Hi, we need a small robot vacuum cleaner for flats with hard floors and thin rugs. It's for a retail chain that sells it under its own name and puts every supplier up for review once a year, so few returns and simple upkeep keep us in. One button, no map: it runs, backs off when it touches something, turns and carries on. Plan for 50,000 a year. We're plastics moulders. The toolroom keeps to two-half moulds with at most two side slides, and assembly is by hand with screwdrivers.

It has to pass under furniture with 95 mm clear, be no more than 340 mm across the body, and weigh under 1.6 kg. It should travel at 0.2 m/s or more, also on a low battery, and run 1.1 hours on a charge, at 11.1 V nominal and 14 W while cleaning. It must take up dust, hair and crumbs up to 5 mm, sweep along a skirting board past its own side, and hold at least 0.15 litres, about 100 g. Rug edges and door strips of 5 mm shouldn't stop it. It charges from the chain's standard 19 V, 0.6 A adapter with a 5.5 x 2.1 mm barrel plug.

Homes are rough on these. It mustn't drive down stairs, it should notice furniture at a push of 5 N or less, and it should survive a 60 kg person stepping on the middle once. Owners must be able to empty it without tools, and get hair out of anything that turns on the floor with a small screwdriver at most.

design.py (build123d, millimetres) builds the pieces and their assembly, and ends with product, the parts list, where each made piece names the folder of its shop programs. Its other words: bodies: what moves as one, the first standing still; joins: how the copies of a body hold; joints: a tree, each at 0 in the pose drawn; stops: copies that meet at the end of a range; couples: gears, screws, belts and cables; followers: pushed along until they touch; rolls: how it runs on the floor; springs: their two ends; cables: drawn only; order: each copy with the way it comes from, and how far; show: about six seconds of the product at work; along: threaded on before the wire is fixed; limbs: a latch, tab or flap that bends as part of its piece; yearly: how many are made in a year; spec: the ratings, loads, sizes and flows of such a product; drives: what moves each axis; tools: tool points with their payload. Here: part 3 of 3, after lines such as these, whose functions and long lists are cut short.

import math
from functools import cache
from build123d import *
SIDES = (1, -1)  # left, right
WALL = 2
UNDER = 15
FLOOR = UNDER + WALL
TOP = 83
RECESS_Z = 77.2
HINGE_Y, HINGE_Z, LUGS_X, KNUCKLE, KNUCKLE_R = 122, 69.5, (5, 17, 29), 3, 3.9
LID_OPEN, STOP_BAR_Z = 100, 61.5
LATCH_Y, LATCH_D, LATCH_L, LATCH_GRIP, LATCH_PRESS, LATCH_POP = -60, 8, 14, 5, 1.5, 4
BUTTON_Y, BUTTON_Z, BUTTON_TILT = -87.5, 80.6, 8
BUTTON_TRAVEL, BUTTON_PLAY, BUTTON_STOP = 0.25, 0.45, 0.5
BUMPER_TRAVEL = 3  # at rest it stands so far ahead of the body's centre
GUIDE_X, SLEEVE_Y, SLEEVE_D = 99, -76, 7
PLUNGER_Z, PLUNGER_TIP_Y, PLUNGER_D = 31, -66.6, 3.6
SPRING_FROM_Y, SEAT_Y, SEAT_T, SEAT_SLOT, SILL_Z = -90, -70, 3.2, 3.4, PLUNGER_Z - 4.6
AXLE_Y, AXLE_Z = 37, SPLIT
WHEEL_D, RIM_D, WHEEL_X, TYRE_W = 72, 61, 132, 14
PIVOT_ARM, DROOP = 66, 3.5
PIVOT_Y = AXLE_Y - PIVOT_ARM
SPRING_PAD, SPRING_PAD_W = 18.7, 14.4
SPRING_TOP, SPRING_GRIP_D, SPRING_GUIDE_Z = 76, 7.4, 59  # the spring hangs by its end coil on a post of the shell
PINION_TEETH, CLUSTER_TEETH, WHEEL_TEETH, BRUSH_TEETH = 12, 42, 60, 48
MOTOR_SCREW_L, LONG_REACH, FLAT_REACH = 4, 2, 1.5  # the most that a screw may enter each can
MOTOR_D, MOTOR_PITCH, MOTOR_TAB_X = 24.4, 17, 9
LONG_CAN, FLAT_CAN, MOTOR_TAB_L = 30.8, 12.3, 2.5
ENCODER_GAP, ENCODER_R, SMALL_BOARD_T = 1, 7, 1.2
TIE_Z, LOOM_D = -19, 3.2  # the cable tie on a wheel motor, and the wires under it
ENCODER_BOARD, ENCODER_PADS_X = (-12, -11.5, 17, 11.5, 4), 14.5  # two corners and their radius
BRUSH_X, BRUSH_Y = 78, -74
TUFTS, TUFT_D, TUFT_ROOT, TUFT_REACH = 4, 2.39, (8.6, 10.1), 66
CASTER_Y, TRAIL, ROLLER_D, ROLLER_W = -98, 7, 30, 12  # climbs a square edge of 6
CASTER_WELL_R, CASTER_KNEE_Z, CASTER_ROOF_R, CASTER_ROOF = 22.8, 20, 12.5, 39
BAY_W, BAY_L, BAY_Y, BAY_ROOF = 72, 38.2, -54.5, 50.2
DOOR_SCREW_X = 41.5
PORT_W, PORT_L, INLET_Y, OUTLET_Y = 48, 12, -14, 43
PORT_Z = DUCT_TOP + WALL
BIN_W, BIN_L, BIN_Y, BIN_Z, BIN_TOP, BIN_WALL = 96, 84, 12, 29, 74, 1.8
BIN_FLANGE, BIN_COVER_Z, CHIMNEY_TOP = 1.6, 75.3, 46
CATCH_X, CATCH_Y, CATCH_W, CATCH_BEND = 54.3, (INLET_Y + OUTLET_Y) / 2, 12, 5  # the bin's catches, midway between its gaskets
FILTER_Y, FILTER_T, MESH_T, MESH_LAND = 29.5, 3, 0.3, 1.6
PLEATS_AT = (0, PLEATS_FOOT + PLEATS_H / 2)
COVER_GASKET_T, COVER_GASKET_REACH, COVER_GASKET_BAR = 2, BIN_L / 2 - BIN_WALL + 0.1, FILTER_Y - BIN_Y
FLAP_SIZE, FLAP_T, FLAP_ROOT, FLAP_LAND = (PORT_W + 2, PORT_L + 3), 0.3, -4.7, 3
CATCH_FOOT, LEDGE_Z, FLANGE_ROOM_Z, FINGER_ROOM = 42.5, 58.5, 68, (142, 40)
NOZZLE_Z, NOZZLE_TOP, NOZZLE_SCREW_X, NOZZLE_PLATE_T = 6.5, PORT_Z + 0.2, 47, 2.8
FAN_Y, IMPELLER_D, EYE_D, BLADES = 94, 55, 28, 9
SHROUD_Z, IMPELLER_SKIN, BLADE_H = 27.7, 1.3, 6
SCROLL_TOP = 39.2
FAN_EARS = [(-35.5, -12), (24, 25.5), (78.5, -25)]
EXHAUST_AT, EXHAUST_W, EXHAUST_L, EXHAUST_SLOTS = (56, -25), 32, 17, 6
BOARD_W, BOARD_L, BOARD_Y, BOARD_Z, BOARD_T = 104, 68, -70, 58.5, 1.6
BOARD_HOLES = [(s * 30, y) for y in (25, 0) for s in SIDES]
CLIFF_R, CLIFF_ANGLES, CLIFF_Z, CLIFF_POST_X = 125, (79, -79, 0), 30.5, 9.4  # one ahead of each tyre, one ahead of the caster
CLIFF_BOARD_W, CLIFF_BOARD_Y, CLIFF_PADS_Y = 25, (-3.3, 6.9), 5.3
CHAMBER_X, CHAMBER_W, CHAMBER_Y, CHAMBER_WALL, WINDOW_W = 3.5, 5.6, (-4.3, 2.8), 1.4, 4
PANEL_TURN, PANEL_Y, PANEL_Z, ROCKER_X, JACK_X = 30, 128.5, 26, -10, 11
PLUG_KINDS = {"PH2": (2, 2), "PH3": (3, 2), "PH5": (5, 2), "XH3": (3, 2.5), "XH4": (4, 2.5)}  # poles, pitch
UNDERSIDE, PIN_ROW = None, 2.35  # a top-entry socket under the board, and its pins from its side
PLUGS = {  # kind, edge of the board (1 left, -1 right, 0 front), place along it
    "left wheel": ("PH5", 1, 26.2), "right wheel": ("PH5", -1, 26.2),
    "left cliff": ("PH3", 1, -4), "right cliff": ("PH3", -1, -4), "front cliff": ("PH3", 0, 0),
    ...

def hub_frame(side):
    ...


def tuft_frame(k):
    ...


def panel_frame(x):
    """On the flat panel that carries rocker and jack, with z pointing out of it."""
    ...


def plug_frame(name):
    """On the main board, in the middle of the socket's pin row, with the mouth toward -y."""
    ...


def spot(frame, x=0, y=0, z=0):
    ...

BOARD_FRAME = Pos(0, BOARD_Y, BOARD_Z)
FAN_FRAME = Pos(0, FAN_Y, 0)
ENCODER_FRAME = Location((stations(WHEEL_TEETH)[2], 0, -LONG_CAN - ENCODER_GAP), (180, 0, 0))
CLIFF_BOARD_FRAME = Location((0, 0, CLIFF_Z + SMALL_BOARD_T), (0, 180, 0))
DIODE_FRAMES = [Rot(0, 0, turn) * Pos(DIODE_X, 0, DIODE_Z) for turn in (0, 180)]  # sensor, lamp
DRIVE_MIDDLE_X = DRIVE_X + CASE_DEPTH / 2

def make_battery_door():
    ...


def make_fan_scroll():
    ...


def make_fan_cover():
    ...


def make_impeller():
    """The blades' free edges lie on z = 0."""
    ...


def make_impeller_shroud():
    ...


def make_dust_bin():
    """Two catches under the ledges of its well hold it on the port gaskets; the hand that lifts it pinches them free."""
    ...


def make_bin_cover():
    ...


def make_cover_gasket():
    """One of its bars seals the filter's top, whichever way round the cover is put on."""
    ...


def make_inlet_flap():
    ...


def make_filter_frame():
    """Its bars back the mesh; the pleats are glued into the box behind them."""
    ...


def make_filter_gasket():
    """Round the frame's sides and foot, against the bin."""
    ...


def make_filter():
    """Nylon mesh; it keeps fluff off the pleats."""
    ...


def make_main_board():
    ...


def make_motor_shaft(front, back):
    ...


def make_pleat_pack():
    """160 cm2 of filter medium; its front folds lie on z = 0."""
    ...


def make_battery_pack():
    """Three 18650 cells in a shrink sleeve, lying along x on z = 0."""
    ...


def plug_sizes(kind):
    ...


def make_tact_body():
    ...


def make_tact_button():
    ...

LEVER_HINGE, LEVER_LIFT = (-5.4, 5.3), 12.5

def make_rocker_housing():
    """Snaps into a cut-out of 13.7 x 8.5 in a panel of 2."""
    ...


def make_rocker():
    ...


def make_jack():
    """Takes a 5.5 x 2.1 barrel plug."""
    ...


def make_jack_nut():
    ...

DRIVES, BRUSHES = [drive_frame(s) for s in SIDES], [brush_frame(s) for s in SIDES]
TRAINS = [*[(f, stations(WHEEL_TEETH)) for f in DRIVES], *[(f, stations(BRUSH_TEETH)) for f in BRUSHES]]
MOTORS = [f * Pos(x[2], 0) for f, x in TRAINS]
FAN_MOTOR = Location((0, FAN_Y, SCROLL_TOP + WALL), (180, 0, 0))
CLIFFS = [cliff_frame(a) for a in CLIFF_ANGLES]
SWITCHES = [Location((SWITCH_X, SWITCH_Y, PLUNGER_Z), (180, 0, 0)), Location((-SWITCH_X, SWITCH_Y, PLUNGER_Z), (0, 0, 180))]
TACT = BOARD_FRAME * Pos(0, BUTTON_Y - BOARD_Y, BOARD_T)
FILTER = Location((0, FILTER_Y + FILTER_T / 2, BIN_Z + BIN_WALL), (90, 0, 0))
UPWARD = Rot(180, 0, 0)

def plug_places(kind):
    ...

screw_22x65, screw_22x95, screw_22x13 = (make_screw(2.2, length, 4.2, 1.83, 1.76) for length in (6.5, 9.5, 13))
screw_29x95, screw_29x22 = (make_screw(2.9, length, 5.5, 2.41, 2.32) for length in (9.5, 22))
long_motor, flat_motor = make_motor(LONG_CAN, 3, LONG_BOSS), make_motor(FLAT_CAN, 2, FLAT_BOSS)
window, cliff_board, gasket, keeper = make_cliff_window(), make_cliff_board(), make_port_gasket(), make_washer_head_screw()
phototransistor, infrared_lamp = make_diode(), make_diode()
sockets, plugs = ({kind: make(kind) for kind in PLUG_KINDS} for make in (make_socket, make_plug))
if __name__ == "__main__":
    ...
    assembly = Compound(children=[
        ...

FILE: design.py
        *[Pos(s * NOZZLE_SCREW_X, INLET_Y + 4, UNDER - NOZZLE_PLATE_T) * UPWARD * screw_22x95 for s in SIDES],  # Nozzle screw
        FAN_FRAME * make_fan_scroll(),  # Fan scroll-1
        Pos(0, FAN_Y, SCROLL_TOP) * make_fan_cover(),  # Fan cover-1
        FAN_MOTOR * long_motor,  # Fan motor-1
        FAN_MOTOR * make_motor_shaft(10.5, LONG_CAN + 1),  # Fan motor shaft-1
        Pos(0, FAN_Y, SHROUD_Z + IMPELLER_SKIN) * make_impeller(),  # Impeller-1
        Pos(0, FAN_Y, SHROUD_Z) * make_impeller_shroud(),  # Impeller shroud-1
        *[FAN_FRAME * Pos(x, y, SCROLL_TOP + WALL) * screw_29x22 for x, y in FAN_EARS],  # Fan screw
        *[Pos(0, y, PORT_Z) * gasket for y in (INLET_Y, OUTLET_Y)],  # Port gasket
        Location() * make_dust_bin(),  # Dust bin-1
        Pos(0, INLET_Y, CHIMNEY_TOP) * make_inlet_flap(),  # Inlet flap-1
        FILTER * make_filter_frame(),  # Filter frame-1
        FILTER * Pos(0, 0, FILTER_T) * make_filter(),  # Filter-1
        FILTER * Pos(*PLEATS_AT, FILTER_T / 2) * make_pleat_pack(),  # Pleat pack-1
        FILTER * make_filter_gasket(),  # Filter gasket-1
        Location() * make_bin_cover(),  # Bin cover-1
        Pos(0, 0, BIN_COVER_Z - COVER_GASKET_T) * make_cover_gasket(),  # Cover gasket-1
        Pos(0, BAY_Y, UNDER) * make_battery_pack(),  # Battery pack-1
        Pos(0, BAY_Y, UNDER) * make_battery_door(),  # Battery door-1
        *[Pos(s * DOOR_SCREW_X, BAY_Y - 12, UNDER - WALL) * UPWARD * screw_22x95 for s in SIDES],  # Door screw
        *[f * Pos(s * CHAMBER_X, 0, FLOOR) * window for f in CLIFFS for s in SIDES],  # Cliff window
        *[f * CLIFF_BOARD_FRAME * cliff_board for f in CLIFFS],  # Cliff board
        *[f * DIODE_FRAMES[0] * phototransistor for f in CLIFFS],  # Cliff sensor
        *[f * DIODE_FRAMES[1] * infrared_lamp for f in CLIFFS],  # Cliff lamp
        *[f * Pos(CLIFF_POST_X, 0, CLIFF_Z + SMALL_BOARD_T) * screw_22x65 for f in CLIFFS],  # Cliff screw
        panel_frame(ROCKER_X) * make_rocker_housing(),  # Master switch-1
        panel_frame(ROCKER_X) * Pos(0, 0, 0.75) * make_rocker(),  # Master switch rocker-1
        panel_frame(JACK_X) * make_jack(),  # Charging jack-1
        panel_frame(JACK_X) * Pos(0, 0, -WALL - 4) * make_jack_nut(),  # Jack nut-1
        BOARD_FRAME * make_main_board(),  # Main board-1
        *[BOARD_FRAME * Pos(x, y, BOARD_T) * screw_22x65 for x, y in BOARD_HOLES],  # Board screw
        TACT * make_tact_body(),  # Tact switch-1
        TACT * make_tact_button(),  # Tact switch button-1
        *[f * sockets["PH2"] for f in plug_places("PH2")],  # Socket PH2
        *[f * sockets["PH3"] for f in plug_places("PH3")],  # Socket PH3
        *[f * sockets["PH5"] for f in plug_places("PH5")],  # Socket PH5
        *[f * sockets["XH3"] for f in plug_places("XH3")],  # Socket XH3
        *[f * sockets["XH4"] for f in plug_places("XH4")],  # Socket XH4
        *[f * plugs["PH2"] for f in plug_places("PH2")],  # Plug PH2
        *[f * plugs["PH3"] for f in plug_places("PH3")],  # Plug PH3
        *[f * plugs["PH5"] for f in plug_places("PH5")],  # Plug PH5
        *[f * plugs["XH3"] for f in plug_places("XH3")],  # Plug XH3
        *[f * plugs["XH4"] for f in plug_places("XH4")],  # Plug XH4
    ])


# ---------------------------------------------------------------- product

WHITE, DARK, GREY, NATURAL = "#f4efec plastic", "#2e2f31 plastic", "#55585c plastic", "#ece9dd plastic"
ACETAL = "acetal (POM)"
WIRES = ["blue plastic", "red plastic", "black plastic", "yellow plastic", "white plastic"]
HANDS = {1: "left", -1: "right"}
UP, DOWN = [0, 0, 1], [0, 0, -1]


def made(pieces):
    return {name: {"folder": name.lower().replace(" ", "_"), "material": material, "finish": finish, **dict(*more)} for name, (material, finish, *more) in pieces.items()}


def unit(name, material, finish, grams, **more):
    return {"bought": name, "material": material, "finish": finish, "grams": grams, **more}


def motor_pieces(piece, name, grams, thread, pitch):
    holes = [{"male": False, "d": thread, "pitch": pitch, "from": [0, s * MOTOR_PITCH / 2, 0], "to": [0, s * MOTOR_PITCH / 2, -LONG_REACH - 1]} for s in SIDES]
    return {piece: unit(name, "steel", "zinc steel", grams, threads=holes), f"{piece} shaft": unit(name, "steel", "steel", 0.6)}


def copies(piece, unit_no=1, each=1):
    """The copies of a piece that belong to one unit."""
    return [f"{piece}-{(unit_no - 1) * each + k + 1}" for k in range(each)]


def put(names, way=None, travel=30):
    return {"put": [names] if isinstance(names, str) else names, **({"from": list(way), "travel": travel} if way else {})}


def hinge(name, on, at, axis, **more):
    return {"name": name, "type": "hinge", "on": on, "moves": name, "at": list(at), "axis": list(axis), **more}


def slide(name, at, axis, travel, back=0, **more):
    return {"name": name, "type": "slide", "on": "frame", "moves": name, "at": list(at), "axis": list(axis), "range": [-back, travel], **more}


def plug_copy(piece, name):
    kind = PLUGS[name][0]
    return f"{piece} {kind}-{[n for n in PLUGS if PLUGS[n][0] == kind].index(name) + 1}"


def plug_way(name):
    return {1: [1, 0, 0], -1: [-1, 0, 0], 0: [0, -1, 0], UNDERSIDE: DOWN}[PLUGS[name][1]]


def lead(plug, pole, d, finish, between, end, end_way, carried=()):
    """A wire from a plug of the main board (pole: its place off the plug's middle) through the points between; carried: the bodies of its last points."""
    kind = PLUGS[plug][0]
    _, _, mouth, high, out = plug_sizes(kind)
    points = [spot(BOARD_FRAME * plug_frame(plug), pole * PLUG_KINDS[kind][1], -mouth - out, high / 2), *map(Vector, between), Vector(end)]
    ways = [plug_way(plug), *[((c - b).normalized() + (b - a).normalized()).normalized() for a, b, c in zip(points, points[1:], points[2:])], end_way]
    on = ["frame"] * (len(points) - len(carried)) + list(carried)
    return {"d": d, "finish": finish, "through": [[body, [round(v, 1) for v in p], [round(v, 2) for v in w]] for body, p, w in zip(on, points, ways)]}


LID_PRESS = round(math.degrees(LATCH_PRESS / (HINGE_Y - LATCH_Y)), 2)  # the push that frees the latch
PINCHED = {f"{hand} bin catch": CATCH_BEND for hand in HANDS.values()}
bodies = {
    "frame": ["Chassis-1"],
    "lid": ["Lid-1", "Strike-1", *copies("Hinge pin", 1, 2)],
    "latch": ["Latch plunger-1"],
    "button": ["Button cap-1", "Light guide-1"],
    "tact switch": ["Tact switch button-1"],
    "rocker": ["Master switch rocker-1"],
    "bumper": ["Bumper-1", "Buffer strip-1"],
    "bin": ["Dust bin-1", "Inlet flap-1", "Filter frame-1", "Filter-1", "Pleat pack-1", "Filter gasket-1", "Bin cover-1", "Cover gasket-1"],
    "fan": ["Fan motor shaft-1", "Impeller-1", "Impeller shroud-1"],
    "caster swivel": ["Caster fork-1", "Caster pin-1", "Caster stem-1", "Caster washer-1", "Caster clip-1"],
    "caster roller": ["Caster roller-1"],
}
joints = [
    # Shut, the lid is held by the latch's magnet; open, it leans past centre on its stop; a hand only moves it
    hinge("lid", "frame", (0, HINGE_Y, HINGE_Z), (-1, 0, 0), range=[-LID_PRESS, LID_OPEN], holds_by="hand"),
    slide("latch", (0, LATCH_Y, RECESS_Z), UP, LATCH_POP, LATCH_PRESS),
    slide("button", (0, BUTTON_Y, BUTTON_Z), DOWN, BUTTON_TRAVEL, BUTTON_PLAY),
    slide("tact switch", spot(TACT), DOWN, BUTTON_TRAVEL),
    hinge("rocker", "frame", spot(panel_frame(ROCKER_X), z=0.75), spot(panel_frame(ROCKER_X), y=1) - spot(panel_frame(ROCKER_X)), range=[0, 22]),
    slide("bumper", (0, SLEEVE_Y, PLUNGER_Z), (0, 1, 0), BUMPER_TRAVEL),  # struck at one side it also yaws on its sleeves and closes only that switch
    slide("bin", (0, BIN_Y, BIN_Z), UP, 60, comes_out=True, holds_by="hand", after={"lid": LID_OPEN, **PINCHED}),  # once down, its two catches hold it
    hinge("fan", "frame", spot(FAN_MOTOR), UP),
    hinge("caster swivel", "frame", (0, CASTER_Y, CASTER_ROOF), UP),
    hinge("caster roller", "caster swivel", (0, CASTER_Y + TRAIL, ROLLER_D / 2), (1, 0, 0)),
]
# The shroud is welded by ultrasound, the flap is glued along its front edge only, and the plugs hold by their friction locks
joins = [
    ["Strike-1", "Lid-1", "glue"], *[[pin, "Lid-1", "press"] for pin in copies("Hinge pin", 1, 2)], ["Latch case-1", "Top shell-1", "snap"],
    ["Light guide-1", "Button cap-1", "glue"], ["Buffer strip-1", "Bumper-1", "glue"], ["Caster pin-1", "Caster fork-1", "snap"],
    ["Caster stem-1", "Caster fork-1", "press"], ["Caster clip-1", "Caster stem-1", "snap"], ["Pleat pack-1", "Filter frame-1", "glue"],
    ["Impeller-1", "Fan motor shaft-1", "press"], ["Impeller shroud-1", "Impeller-1", "weld"],
    ["Port gasket-1", "Chassis-1", "glue"], ["Port gasket-2", "Fan scroll-1", "glue"], ["Inlet flap-1", "Dust bin-1", "glue"],
    ["Filter-1", "Filter frame-1", "glue"], ["Filter gasket-1", "Filter frame-1", "glue"], ["Cover gasket-1", "Bin cover-1", "glue"], ["Bin cover-1", "Dust bin-1", "snap"],
    ["Master switch-1", "Chassis-1", "snap"], ["Tact switch-1", "Main board-1", "solder"],
    *[[window, "Chassis-1", "glue"] for window in copies("Cliff window", 1, 6)],
    *[[f"Cliff {diode}-{n}", f"Cliff board-{n}", "solder"] for n in (1, 2, 3) for diode in ("sensor", "lamp")],
    *[join for name in PLUGS for join in ([plug_copy("Socket", name), "Main board-1", "solder"], [plug_copy("Plug", name), plug_copy("Socket", name), "press"])],
]
stops = [{"joint": "lid", "at": -LID_PRESS, "between": ["Strike-1", "Latch plunger-1"]}, {"joint": "lid", "at": LID_OPEN, "between": ["Lid-1", "Top shell-1"]},
         *[{"joint": "bumper", "at": at, "between": ["Bumper-1", "Sleeve-1"]} for at in (0, BUMPER_TRAVEL)]]
followers = [{"joint": "tact switch", "between": ["Tact switch button-1", "Light guide-1"], "toward": -1},
             {"joint": "latch", "between": ["Latch plunger-1", "Strike-1"], "toward": 1}]  # it rises only after a push has freed it
drives = [{"joint": "fan", "by": ["Fan motor-1", "Fan motor shaft-1"], "rated": 0.003, "peak": 0.03, "speed": 78000, "brake": False}]
couples, springs, groups, cables = [], [], [], []

def gear_train(name, on, train, output, output_teeth, axis, motor_shaft, *on_shaft):
    """The two cluster gears and the motor's rotor, which follow an output."""
    frame, places = TRAINS[train - 1]
    first, second = copies("Cluster gear", train, 2)
    members = [(f"{name} second gear", [second], output_teeth), (f"{name} first gear", [first], CLUSTER_TEETH), (f"{name} rotor", [f"Pinion-{train}", motor_shaft, *on_shaft], CLUSTER_TEETH)]
    drive, driver = name, output
    for (body, parts, count), x in zip(members, places):
        bodies[body] = parts
        joints.append(hinge(body, on, spot(frame, x), axis))
        couples.append({"follows": body, "drive": drive, "ratio": -count / PINION_TEETH, "between": [parts[0], driver]})
        drive, driver = body, parts[0]
    joins.extend([part, motor_shaft, "press"] for part in (f"Pinion-{train}", *on_shaft))


def case_steps(case, train, motor, screws, out):
    """Pins, motor and gears go into an open gear case."""
    first, second = copies("Cluster gear", train, 2)
    return [put(case), put(copies("Gear pin", train, 2), out), put(motor, [-v for v in out]), put(screws, out), put(f"Pinion-{train}", out), put(first, out), put(second, out)]


for n, s in enumerate(SIDES, 1):
    hand, out, inward, x = HANDS[s], (s, 0, 0), (-s, 0, 0), s * DRIVE_MIDDLE_X
    arm, wheel_name, brush_name, switch = f"{hand} swing arm", f"{hand} wheel", f"{hand} brush", f"{hand} bumper switch"
    inner_bush, outer_bush = copies("Bush", n, 2)
    # wheel unit
    bodies[arm] = [*[f"{p}-{n}" for p in ("Drive case", "Drive cover", "Wheel motor", "Encoder board", "Encoder sensor", "Pivot pin", "Cable tie")],
                   inner_bush, outer_bush, *copies("Gear pin", n, 2), *copies("Motor screw", n, 2), *copies("Drive cover screw", n, 3)]
    bodies[wheel_name] = [f"{p}-{n}" for p in ("Wheel gear", "Axle", "Wheel", "Tyre")]
    joints += [hinge(arm, "frame", (x, PIVOT_Y, AXLE_Z), (-1, 0, 0), range=[0, DROOP], lifted=True), hinge(wheel_name, arm, (s * WHEEL_X, AXLE_Y, AXLE_Z), (1, 0, 0))]
    gear_train(wheel_name, arm, n, f"Wheel gear-{n}", WHEEL_TEETH, (1, 0, 0), f"Wheel motor shaft-{n}", f"Encoder cup-{n}")
    drives.append({"joint": wheel_name, "by": [f"Wheel motor-{n}", f"Wheel motor shaft-{n}"], "rated": 0.09, "peak": 0.3, "speed": 480, "brake": False})
    stops += [{"joint": arm, "at": 0, "between": [f"Drive cover-{n}", "Top shell-1"]}, {"joint": arm, "at": DROOP, "between": [f"Drive case-{n}", "Chassis-1"]}]
    springs.append({"copy": f"Wheel spring-{n}", "from": ["frame", [x, AXLE_Y, SPRING_TOP]], "to": [arm, [x, AXLE_Y, AXLE_Z + SPRING_PAD]]})
    joins += [[inner_bush, f"Drive case-{n}", "press"], [outer_bush, f"Drive cover-{n}", "press"], [f"Pivot pin-{n}", f"Drive case-{n}", "press"],
              [f"Wheel gear-{n}", f"Axle-{n}", "press"], [f"Wheel-{n}", f"Axle-{n}", "press"], [f"Wheel spring-{n}", "Top shell-1", "press"],
              *[[pin, f"Drive case-{n}", "press"] for pin in copies("Gear pin", n, 2)],
              [f"Tyre-{n}", f"Wheel-{n}", "press"],  # stretched over the rim and its keys
              [f"Encoder board-{n}", f"Wheel motor-{n}", "solder"], [f"Encoder sensor-{n}", f"Encoder board-{n}", "solder"], [f"Cable tie-{n}", f"Wheel motor-{n}", "tie"]]
    groups += [
        {"group": f"{hand} axle", "steps": [put(f"Axle-{n}"), put(f"Wheel gear-{n}", inward)]},
        {"group": f"{hand} drive cover", "steps": [put(f"Drive cover-{n}"), put(outer_bush, out)]},
        {"group": f"{hand} encoder", "steps": [put(f"Encoder board-{n}"), put(f"Encoder sensor-{n}", inward)]},
        {"group": f"{hand} tyred wheel", "steps": [put(f"Wheel-{n}"), put(f"Tyre-{n}", out)]},
        {"group": f"{hand} wheel unit", "steps": [
            *case_steps(f"Drive case-{n}", n, [f"Wheel motor-{n}", f"Wheel motor shaft-{n}"], copies("Motor screw", n, 2), out),
            put([inner_bush, f"Pivot pin-{n}"], out), put(f"@{hand} axle", out), put(f"@{hand} drive cover", out, 40), put(copies("Drive cover screw", n, 3), out),
            put(f"@{hand} encoder", inward), put(f"Encoder cup-{n}", inward), {"put": [f"Cable tie-{n}"], "in_place": "tied"}, put(f"@{hand} tyred wheel", out)]}]
    # brush unit
    spin = (0, 0, -s)
    bodies[brush_name] = [f"Brush gear-{n}", f"Brush hub-{n}", f"Brush screw-{n}", f"Felt washer-{n}", *copies("Tuft", n, TUFTS)]
    joints.append(hinge(brush_name, "frame", (s * BRUSH_X, BRUSH_Y, UNDER), spin))
    gear_train(brush_name, "frame", n + 2, f"Brush gear-{n}", BRUSH_TEETH, spin, f"Brush motor shaft-{n}")
    drives.append({"joint": brush_name, "by": [f"Brush motor-{n}", f"Brush motor shaft-{n}"], "rated": 0.02, "peak": 0.1, "speed": 840, "brake": False})
    joins += [[t, f"Brush hub-{n}", "press"] for t in copies("Tuft", n, TUFTS)]  # each is set with a wire staple
    joins += [[pin, f"Brush case-{n}", "press"] for pin in copies("Gear pin", n + 2, 2)]
    groups += [
        {"group": f"{hand} brush unit", "steps": [
            *case_steps(f"Brush case-{n}", n + 2, [f"Brush motor-{n}", f"Brush motor shaft-{n}"], copies("Brush motor screw", n, 2), DOWN),
            put(f"Brush gear-{n}", DOWN), put(f"Brush cover-{n}", DOWN), put(copies("Brush cover screw", n, 3), DOWN)]},
        {"group": f"{hand} side brush", "steps": [put(f"Brush hub-{n}"), *[
            put(t, spot(hub_frame(s) * tuft_frame(k), z=1) - spot(hub_frame(s) * tuft_frame(k))) for k, t in enumerate(copies("Tuft", n, TUFTS))]]}]
    # bumper spring and switch
    bodies[switch] = [f"Bumper switch lever-{n}"]
    joints.append(hinge(switch, "frame", spot(SWITCHES[n - 1], *LEVER_HINGE), (0, 0, s), range=[0, 10.5]))
    followers.append({"joint": switch, "between": [f"Bumper switch lever-{n}", "Bumper-1"], "toward": -1})
    springs.append({"copy": f"Bumper spring-{n}", "from": ["frame", [s * GUIDE_X, SEAT_Y, PLUNGER_Z]], "to": ["bumper", [s * GUIDE_X, SPRING_FROM_Y, PLUNGER_Z]]})
    # looms
    for pole, finish in enumerate(WIRES, -2):
        in_loom = Rot(0, 0, 72 * pole) * Pos(0.9, 0)
        tied = [spot(MOTORS[n - 1] * Pos((MOTOR_D + LOOM_D) / 2, 0, TIE_Z + z) * in_loom) for z in (4, -2)]
        slack = [(s * 66, -41 + 1.2 * s * pole, 60), (s * (82 - 1.1 * s * pole), -31, 50), (s * (85 - 1.1 * s * pole), -23, 41)]
        cables.append(lead(wheel_name, pole, 0.9, finish, [*slack, *tied], spot(DRIVES[n - 1] * ENCODER_FRAME, ENCODER_PADS_X, 2 * pole), inward, [arm] * 3))
    for pole, finish in enumerate(WIRES[1:4], -1):
        cables.append(lead(f"{hand} cliff", pole, 0.9, finish, [(s * 80, -68 + s * pole, 59), (s * 104, -46 + s * pole, 55), (s * 116, -27 + s * pole, 46)],
                           spot(CLIFFS[n - 1] * CLIFF_BOARD_FRAME, 2 * pole, CLIFF_PADS_Y), DOWN))
    for pole, tab in ((0.5 * s, -1), (-0.5 * s, 1)):
        cables.append(lead(f"{hand} bumper", pole, 1.1, "yellow plastic", [(s * 74, -77 + 2 * s * pole, 54), (s * (91 + 2 * tab), -57, 45)], spot(SWITCHES[n - 1], 2.54 * (tab - 1), -4), DOWN))
    # Red is pin 2, VSW, on both brush plugs; it goes to opposite tabs of the two motors, so that both brushes sweep inward
    for pole, finish, tab in ((0.5, "red plastic", -s), (-0.5, "black plastic", s)):
        cables.append(lead(brush_name, pole, 1.1, finish, [(s * 62, -100 + 3 * s * pole, 56)] + [(s * 52, -106, 50)] * (tab > 0),
                           spot(MOTORS[n + 1], tab * MOTOR_TAB_X, 0, -FLAT_CAN - MOTOR_TAB_L + 1), inward))

cables += [*[lead("front cliff", pole, 0.9, finish, [(pole, -116, 53)], spot(CLIFFS[2] * CLIFF_BOARD_FRAME, 2 * pole, CLIFF_PADS_Y), DOWN) for pole, finish in enumerate(WIRES[1:4], -1)],
           *[lead("battery", pole, 1.4, finish, [(x, BAY_Y + 15.3 + 1.5 * pole, z) for x, z in ((-10, 45), (-24, 45), (-28, 41.5), (-23, 38.5), (-12, 39), (8, 39.5), (20, 40))],  # slack to draw the pack out
                  (28 + 2 * pole, BAY_Y + 11.4, 39.5), (0, -0.87, -0.5))
             for pole, finish in ((1, "red plastic"), (0, "white plastic"), (-1, "black plastic"))],
           *[lead("fan", pole, 1.2, finish, [(66, -49, 67 + 1.4 * pole), (77, -16, 66 + 1.4 * pole), (76, 40, 62 + 1.4 * pole), (36, FAN_Y - 9, 71 + 1.4 * pole), *more],
                  spot(FAN_MOTOR, tab * MOTOR_TAB_X, 0, -LONG_CAN - 1.5), (-1, 0, 0) if tab > 0 else (-0.6, 0.8, 0))
             for pole, finish, tab, more in ((0.5, "red plastic", 1, []), (-0.5, "black plastic", -1, [(2, FAN_Y - 6.5, 73.5)]))],
           *[lead("power", pole, 1.4, finish, [(-66, -52, 64 + 1.6 * pole), (-77, -18, 63 + 1.6 * pole), (-77, 36, 54 + 1.6 * pole), (-56 + 4 * pole, 72, 34 + 1.6 * pole)],
                  spot(panel_frame(x), *at), (-0.5, 0.87, 0))
             for pole, finish, x, at in ((-1.5, "red plastic", ROCKER_X, (0, 0, -16)), (-0.5, "orange plastic", ROCKER_X, (5, 0, -16)),
                                         (0.5, "brown plastic", JACK_X, (-1, 0, -13)), (1.5, "black plastic", JACK_X, (2.4, 0, -13)))]]

panel_out = spot(panel_frame(0), z=1) - spot(panel_frame(0))
order = [
    *groups,
    {"group": "impeller", "steps": [put("Impeller-1"), put("Impeller shroud-1", DOWN)]},
    {"group": "fan unit", "steps": [put("Fan cover-1"), put(["Fan motor-1", "Fan motor shaft-1"], UP), put(copies("Motor screw", 3, 2), DOWN), put("@impeller", DOWN), put("Fan scroll-1", DOWN)]},
    {"group": "nozzle", "steps": [put("Nozzle-1"), put("Scraper-1", UP)]},
    {"group": "roller", "steps": [put("Caster roller-1"), put("Caster pin-1", (1, 0, 0))]},
    {"group": "caster", "steps": [put("Caster fork-1"), put("Caster stem-1", UP), put("Caster washer-1", UP), put("@roller", DOWN)]},
    *[{"group": f"cliff module {n}", "steps": [put(f"Cliff board-{n}"), put([f"Cliff sensor-{n}", f"Cliff lamp-{n}"], DOWN)]} for n in (1, 2, 3)],
    {"group": "controller", "steps": [put("Main board-1"), put([plug_copy("Socket", name) for name in PLUGS if name != "battery"], UP), put("Socket XH3-1", DOWN),
                                      put(["Tact switch-1", "Tact switch button-1"], UP)]},
    {"group": "button", "steps": [put("Button cap-1"), put("Light guide-1", DOWN)]},
    {"group": "lid", "steps": [put("Lid-1"), put("Strike-1", DOWN)]},
    {"group": "top", "steps": [put("Top shell-1"), put("@button", DOWN, 60), put(copies("Button screw", 1, 2), DOWN, 60),
                               put(["Latch case-1", "Latch plunger-1"], UP), put(copies("Wheel spring", 1, 2), DOWN, 60)]},
    {"group": "bumper", "steps": [put("Bumper-1"), put("Buffer strip-1", (0, -1, 0), 110), put(copies("Bumper spring", 1, 2), (0, 1, 0), 60)]},
    {"group": "filter", "steps": [put("Filter frame-1"), put("Filter-1", (0, -1, 0)), put("Pleat pack-1", (0, 1, 0)), put("Filter gasket-1", DOWN, 50)]},
    {"group": "bin cover", "steps": [put("Bin cover-1"), put("Cover gasket-1", DOWN)]},
    {"group": "bin", "steps": [put("Dust bin-1"), put("Inlet flap-1", UP, 40), put("@filter", UP, 50), put("@bin cover", UP)]},
    put("Chassis-1"),
    put(copies("Cliff window", 1, 6), UP, 50), *[put(f"@cliff module {n}", UP, 50) for n in (1, 2, 3)], put(copies("Cliff screw", 1, 3), UP, 50),
    *[put([f"Bumper switch-{n}", f"Bumper switch lever-{n}"], UP, 40) for n in (1, 2)], put(copies("Switch screw", 1, 2), UP, 40),
    put(["Master switch-1", "Master switch rocker-1"], panel_out), put("Charging jack-1", panel_out), put("Jack nut-1", -panel_out, 15),
    put("@nozzle", DOWN), put(copies("Nozzle screw", 1, 2), DOWN),
    put("@caster", DOWN, 60), put("Caster clip-1", (1, 0, 0), 10),
    put("@fan unit", UP, 50), put(copies("Fan screw", 1, 3), UP, 60), put(copies("Port gasket", 1, 2), UP, 60),
    *[put(f"@{hand} brush unit", UP, 60) for hand in HANDS.values()], put(copies("Brush unit screw", 1, 4), UP, 50),
    *[put(f"@{hand} wheel unit", UP, 80) for hand in HANDS.values()], put(copies("Pivot cap", 1, 2), UP, 40), put(copies("Pivot cap screw", 1, 4), UP, 50),
    put("@controller", UP), put(copies("Board screw", 1, 4), UP), *[put([plug_copy("Plug", name) for name in PLUGS if PLUGS[name][1] == e], (e, e * e - 1, 0), 10) for e in (1, -1, 0)],
    put("@top", UP, 60), put(copies("Shell screw", 1, 6), DOWN, 70),
    put("Plug XH3-1", DOWN, 50), put("Battery pack-1", DOWN, 60), put("Battery door-1", DOWN), put(copies("Door screw", 1, 2), DOWN),
    put("@bin", UP, 60), put("@lid", UP), put("Hinge pin-1", (1, 0, 0), 40), put("Hinge pin-2", (-1, 0, 0), 40),
    put("@bumper", (0, -1, 0), 110), put(copies("Sleeve", 1, 2), DOWN), put(copies("Sleeve screw", 1, 2), DOWN),
    put(copies("Felt washer", 1, 2), DOWN), *[put(f"@{hand} side brush", DOWN) for hand in HANDS.values()], put(copies("Brush screw", 1, 2), DOWN),
]

product = {
    "name": "Compact robot vacuum cleaner",
    "yearly": 50000,
    "pieces": {
        **made({
            "Chassis": ("ABS", DARK), "Top shell": ("ABS", WHITE), "Lid": ("ABS", WHITE), "Bumper": ("ABS", WHITE), "Buffer strip": ("rubber", "black rubber"),
            "Button cap": ("ABS", "#b9b5b0 paint"), "Light guide": ("PC", "#1c1c20 plastic"), "Sleeve": (ACETAL, DARK),
            "Battery door": ("ABS", DARK), "Nozzle": ("ABS", DARK), "Scraper": ("TPE", "grey rubber"), "Cliff window": ("PC", "clear"),
            "Caster fork": (ACETAL, DARK), "Caster roller": ("PA6", NATURAL), "Caster stem": ("cold-heading steel C10C", "zinc steel"),
            "Drive case": ("PA6", GREY), "Drive cover": ("PA6", GREY), "Pivot cap": ("ABS", GREY), "Brush case": ("PA6", GREY), "Brush cover": ("PA6", GREY),
            "Pinion": (ACETAL, NATURAL), "Cluster gear": (ACETAL, NATURAL), "Wheel gear": (ACETAL, NATURAL), "Brush gear": (ACETAL, NATURAL), "Encoder cup": (ACETAL, DARK),
            "Axle": ("cold-heading steel C10C", "zinc steel"), "Wheel": ("ABS", DARK), "Tyre": ("TPE", "#262423 rubber"),
            "Brush hub": ("PP", DARK), "Felt washer": ("felt", "grey felt"),
            "Wheel spring": ("stainless steel 304", "stainless steel"), "Bumper spring": ("stainless steel 304", "stainless steel"),
            "Fan scroll": ("ABS", GREY), "Fan cover": ("ABS", GREY), "Impeller": ("ABS", NATURAL), "Impeller shroud": ("ABS", NATURAL),
            "Port gasket": ("foam", "black foam"), "Cover gasket": ("foam", "black foam"), "Filter gasket": ("foam", "black foam"),
            "Dust bin": ("ABS", "clear"), "Bin cover": ("ABS", GREY),
            "Inlet flap": ("rubber", "black rubber"), "Filter frame": ("ABS", GREY), "Filter": ("fabric", "white fabric"),
            "Main board": ("FR4", "green plastic"), "Encoder board": ("FR4", "green plastic"), "Cliff board": ("FR4", "green plastic")}),
        **motor_pieces("Wheel motor", "brushed DC motor 370, 12 V, 5600 rpm, 0.2 A, double shaft, knurled", 52, 3, 0.5),
        **motor_pieces("Brush motor", "brushed DC motor 300, 12 V, 7500 rpm, 0.08 A, knurled shaft", 22, 2, 0.4),
        **motor_pieces("Fan motor", "brushed DC motor 370, 12 V, 15000 rpm, 7 W, knurled shaft", 54, 3, 0.5),
        "Battery pack": unit("Li-ion battery pack of three 18650 cells, 11.1 V 1500 mAh, with protection board and thermistor", "steel", "blue plastic", 145),
        **{name: unit("lever microswitch KW10, 12.8 x 6.5 x 5.8, 3 A, solder pins", *rest) for name, *rest in (
            ("Bumper switch", "pbt", "black plastic", 0.5), ("Bumper switch lever", "stainless steel 301", "stainless steel", 0.1))},
        **{name: unit("mini rocker switch KCD11, 15 x 10.5, 1-pole, 3 A", "pa66", "black plastic", grams) for name, grams in (("Master switch", 1.4), ("Master switch rocker", 0.5))},
        **{name: unit("tactile switch 6 x 6 x 5, surface mount, 1.6 N", "pa6", "black plastic", grams) for name, grams in (("Tact switch", 0.25), ("Tact switch button", 0.03))},
        **{name: unit("miniature magnetic push latch 8 x 14, 4 mm travel", "pom", "grey plastic", 0.8) for name in ("Latch case", "Latch plunger")},
        "Strike": unit("self-adhesive steel strike disc 8 x 0.5", "steel", "zinc steel", 0.2),
        "Cliff sensor": unit("phototransistor PT204-6B, 3 mm, with daylight filter", "epoxy", "black plastic", 0.1),
        "Cliff lamp": unit("infrared LED IR204, 3 mm, 940 nm", "epoxy", "#4a5a8c plastic", 0.1),
        "Pleat pack": unit("pleated filter pack E10, polyester nonwoven, 76 x 33 x 10.5", "pet", "white felt", 2),
        "Encoder sensor": unit("slotted photo-interrupter GP1S094, 3 mm gap", "pps", "black plastic", 0.1),
        "Tuft": unit("nylon bristle tuft 2.4 x 58", "nylon", "#0c0c0c plastic", 0.3),
        **{f"Socket {kind}": unit(f"JST {kind[:2]} {'top' if kind == 'XH3' else 'side'}-entry header, {kind[2]} poles", "pa66", "white plastic", 0.3) for kind in PLUG_KINDS},
        **{f"Plug {kind}": unit(f"JST {kind[:2]} crimp plug, {kind[2]} poles", "pa66", "white plastic", 0.2) for kind in PLUG_KINDS},
        "Bush": unit("sintered bronze bush 4 x 8 x 4", "sintered bronze SINT-A50, oil-soaked", "bronze", 1),
        "Caster washer": {"bought": "ISO7089 M4"}, "Caster clip": {"bought": "DIN6799 3.2"},
        "Button screw": unit("thread-forming screw for plastics 2.2 x 6.5, washer head 7", "steel", "zinc steel", 0.4,
                             threads=[{"male": True, "d": 2.2, "pitch": -0.99, "from": [0, 0, 0], "to": [0, 0, -6.5]}]),
        "Switch screw": unit("thread-forming screw for plastics 1.6 x 10, pan head", "steel", "zinc steel", 0.2,
                             threads=[{"male": True, "d": 1.6, "pitch": -0.67, "from": [0, 0, 0], "to": [0, 0, -10]}]),
        "Cable tie": unit("cable tie 2.5 x 160, nylon, 80 N", "pa66", "white plastic", 0.3, flexible=True),
        "Charging jack": {"bought": "JACK 5.5x2.1"}, "Jack nut": {"bought": "ISO4035 M8x1"},
        "Gear pin": {"bought": "ISO2338 2x14"},
        "Pivot pin": unit("knurled steel pin 3 x 20, knurl in the middle", "steel", "steel", 1.1),
        "Hinge pin": unit("knurled steel pin 3 x 32, knurl at one end", "steel", "steel", 1.8),
        "Caster pin": {"bought": "ISO2338 3x16"},
        "Motor screw": {"bought": "ISO7045 M3x4"}, "Brush motor screw": {"bought": "ISO7045 M2x4"},  # with a locking patch on the thread
        "Shell screw": {"bought": "TAPPING 2.9x9.5"}, "Pivot cap screw": {"bought": "TAPPING 2.2x13"}, "Fan screw": {"bought": "TAPPING 2.9x22"},
        "Board screw": {"bought": "TAPPING 2.2x6.5"}, "Cliff screw": {"bought": "TAPPING 2.2x6.5"}, "Brush screw": {"bought": "TAPPING 2.2x6.5"},
        **{f"{where} screw": {"bought": "TAPPING 2.2x9.5"} for where in ("Sleeve", "Drive cover", "Brush cover", "Brush unit", "Nozzle", "Door")},
    },
    "bodies": bodies, "joins": joins, "joints": joints, "stops": stops, "couples": couples, "followers": followers, "springs": springs, "drives": drives,
    "limbs": [{"name": "inlet flap", "of": "Inlet flap-1", "box": [[-PORT_W, FLAP_ROOT, -1], [PORT_W, PORT_L, 1]],
               "at": [0, INLET_Y + FLAP_ROOT, CHIMNEY_TOP + FLAP_T], "axis": [1, 0, 0], "range": [0, 50]},
              *[{"name": f"{HANDS[s]} bin catch", "of": "Dust bin-1", "at": [s * (CATCH_X - 1), CATCH_Y, BIN_TOP - BIN_WALL], "axis": [0, s, 0], "range": [0, CATCH_BEND],
                 "box": [[s * CATCH_X - 2, CATCH_Y - CATCH_W, CATCH_FOOT], [s * CATCH_X + 2, CATCH_Y + CATCH_W, BIN_TOP - BIN_WALL - 1]]} for s in SIDES]],
    "rolls": {"along": [0, -1, 0], "wheels": [["left wheel", "Tyre-1"], ["right wheel", "Tyre-2"], ["caster roller", "Caster roller-1"]]},
    "tools": [{"on": "Dust bin-1", "at": [0, BIN_Y, BIN_Z], "payload_kg": 0.1}],
    # Rails: VBAT 11.1 V, 1.3 A running, from the pack (battery plug) through fuse F1; VSW, the same behind the master switch (power plug).
    # DC_IN 19 V 0.6 A from the jack (power plug) through fuse F2 and polarity diode D8 to the charger U5: 0.5 A, then 12.6 V, watching the pack's thermistor.
    # The charger runs from the adapter alone, also with the master switch off or the pack's protection open.
    # +3V3, 165 mA at most, from step-down converter U1, fed by VSW or the adapter. Asleep, with both sensor rails off, the robot draws 0.2 mA.
    # SENSORS 3.3 V 47 mA (switch Q7): encoders and the cliff sensors' loads. LAMPS 3.3 V 84 mA (switch Q5): cliff lamps, pulsed so that daylight is subtracted.
    # Wheel motors, 0.2 A (held to 0.4 A when blocked): bridges U3 and U4, with their encoders to the controller U2, through the five wires of each wheel plug.
    # Brush motors, 0.08 A: switches Q1 and Q2, brush plugs. Fan, 0.6 A: switch Q3, fan plug.
    # Cliff boards: three wires each, lamp, signal to U2's analogue inputs, and ground. Bumper switches: bumper plugs.
    # The button stops a run, and the master switch cuts all drives.
    "cables": cables,
    "order": order,
    "show": [
        {"move": {"button": BUTTON_TRAVEL}, "seconds": 0.3},
        {"move": {"button": 0}, "light": True, "seconds": 0.2},
        {"move": {"roll": 400, "left brush": 1440, "right brush": 1440, "fan": 7200, "inlet flap": 50}, "seconds": 2, "steady": True},
        {"move": {"bumper": BUMPER_TRAVEL}, "seconds": 0.2},
        {"move": {"bumper": 0, "roll": 200, "left brush": 2160, "right brush": 2160, "fan": 10800}, "seconds": 1.2, "steady": True},
        {"move": {"lid": LID_OPEN, "inlet flap": 0}, "seconds": 1},
        {"move": PINCHED, "seconds": 0.2},
        {"move": {"bin": 60}, "seconds": 0.8},
    ],
    "spec": {
        "grams": 1400,
        "size": [None, None, TOP], "volts": 11.1, "watts": 14, "run_hours": 1.1,
        "flows": [  # from the floor to the filter, and from the filter through the fan to the exhaust
            {"of": "air", "bar": 0.01, "in": [0, INLET_Y, NOZZLE_Z + 1], "out": [10, FILTER_Y - 8, CHIMNEY_TOP], "open": {"inlet flap": 50}, "shut": {"inlet flap": 0}, "bore": 6},
            {"of": "air", "bar": 0.01, "in": [10, OUTLET_Y + 3, CHIMNEY_TOP], "out": [EXHAUST_AT[0] + 2.6, FAN_Y + EXHAUST_AT[1], UNDER + 1], "bore": 3}],
    },
}
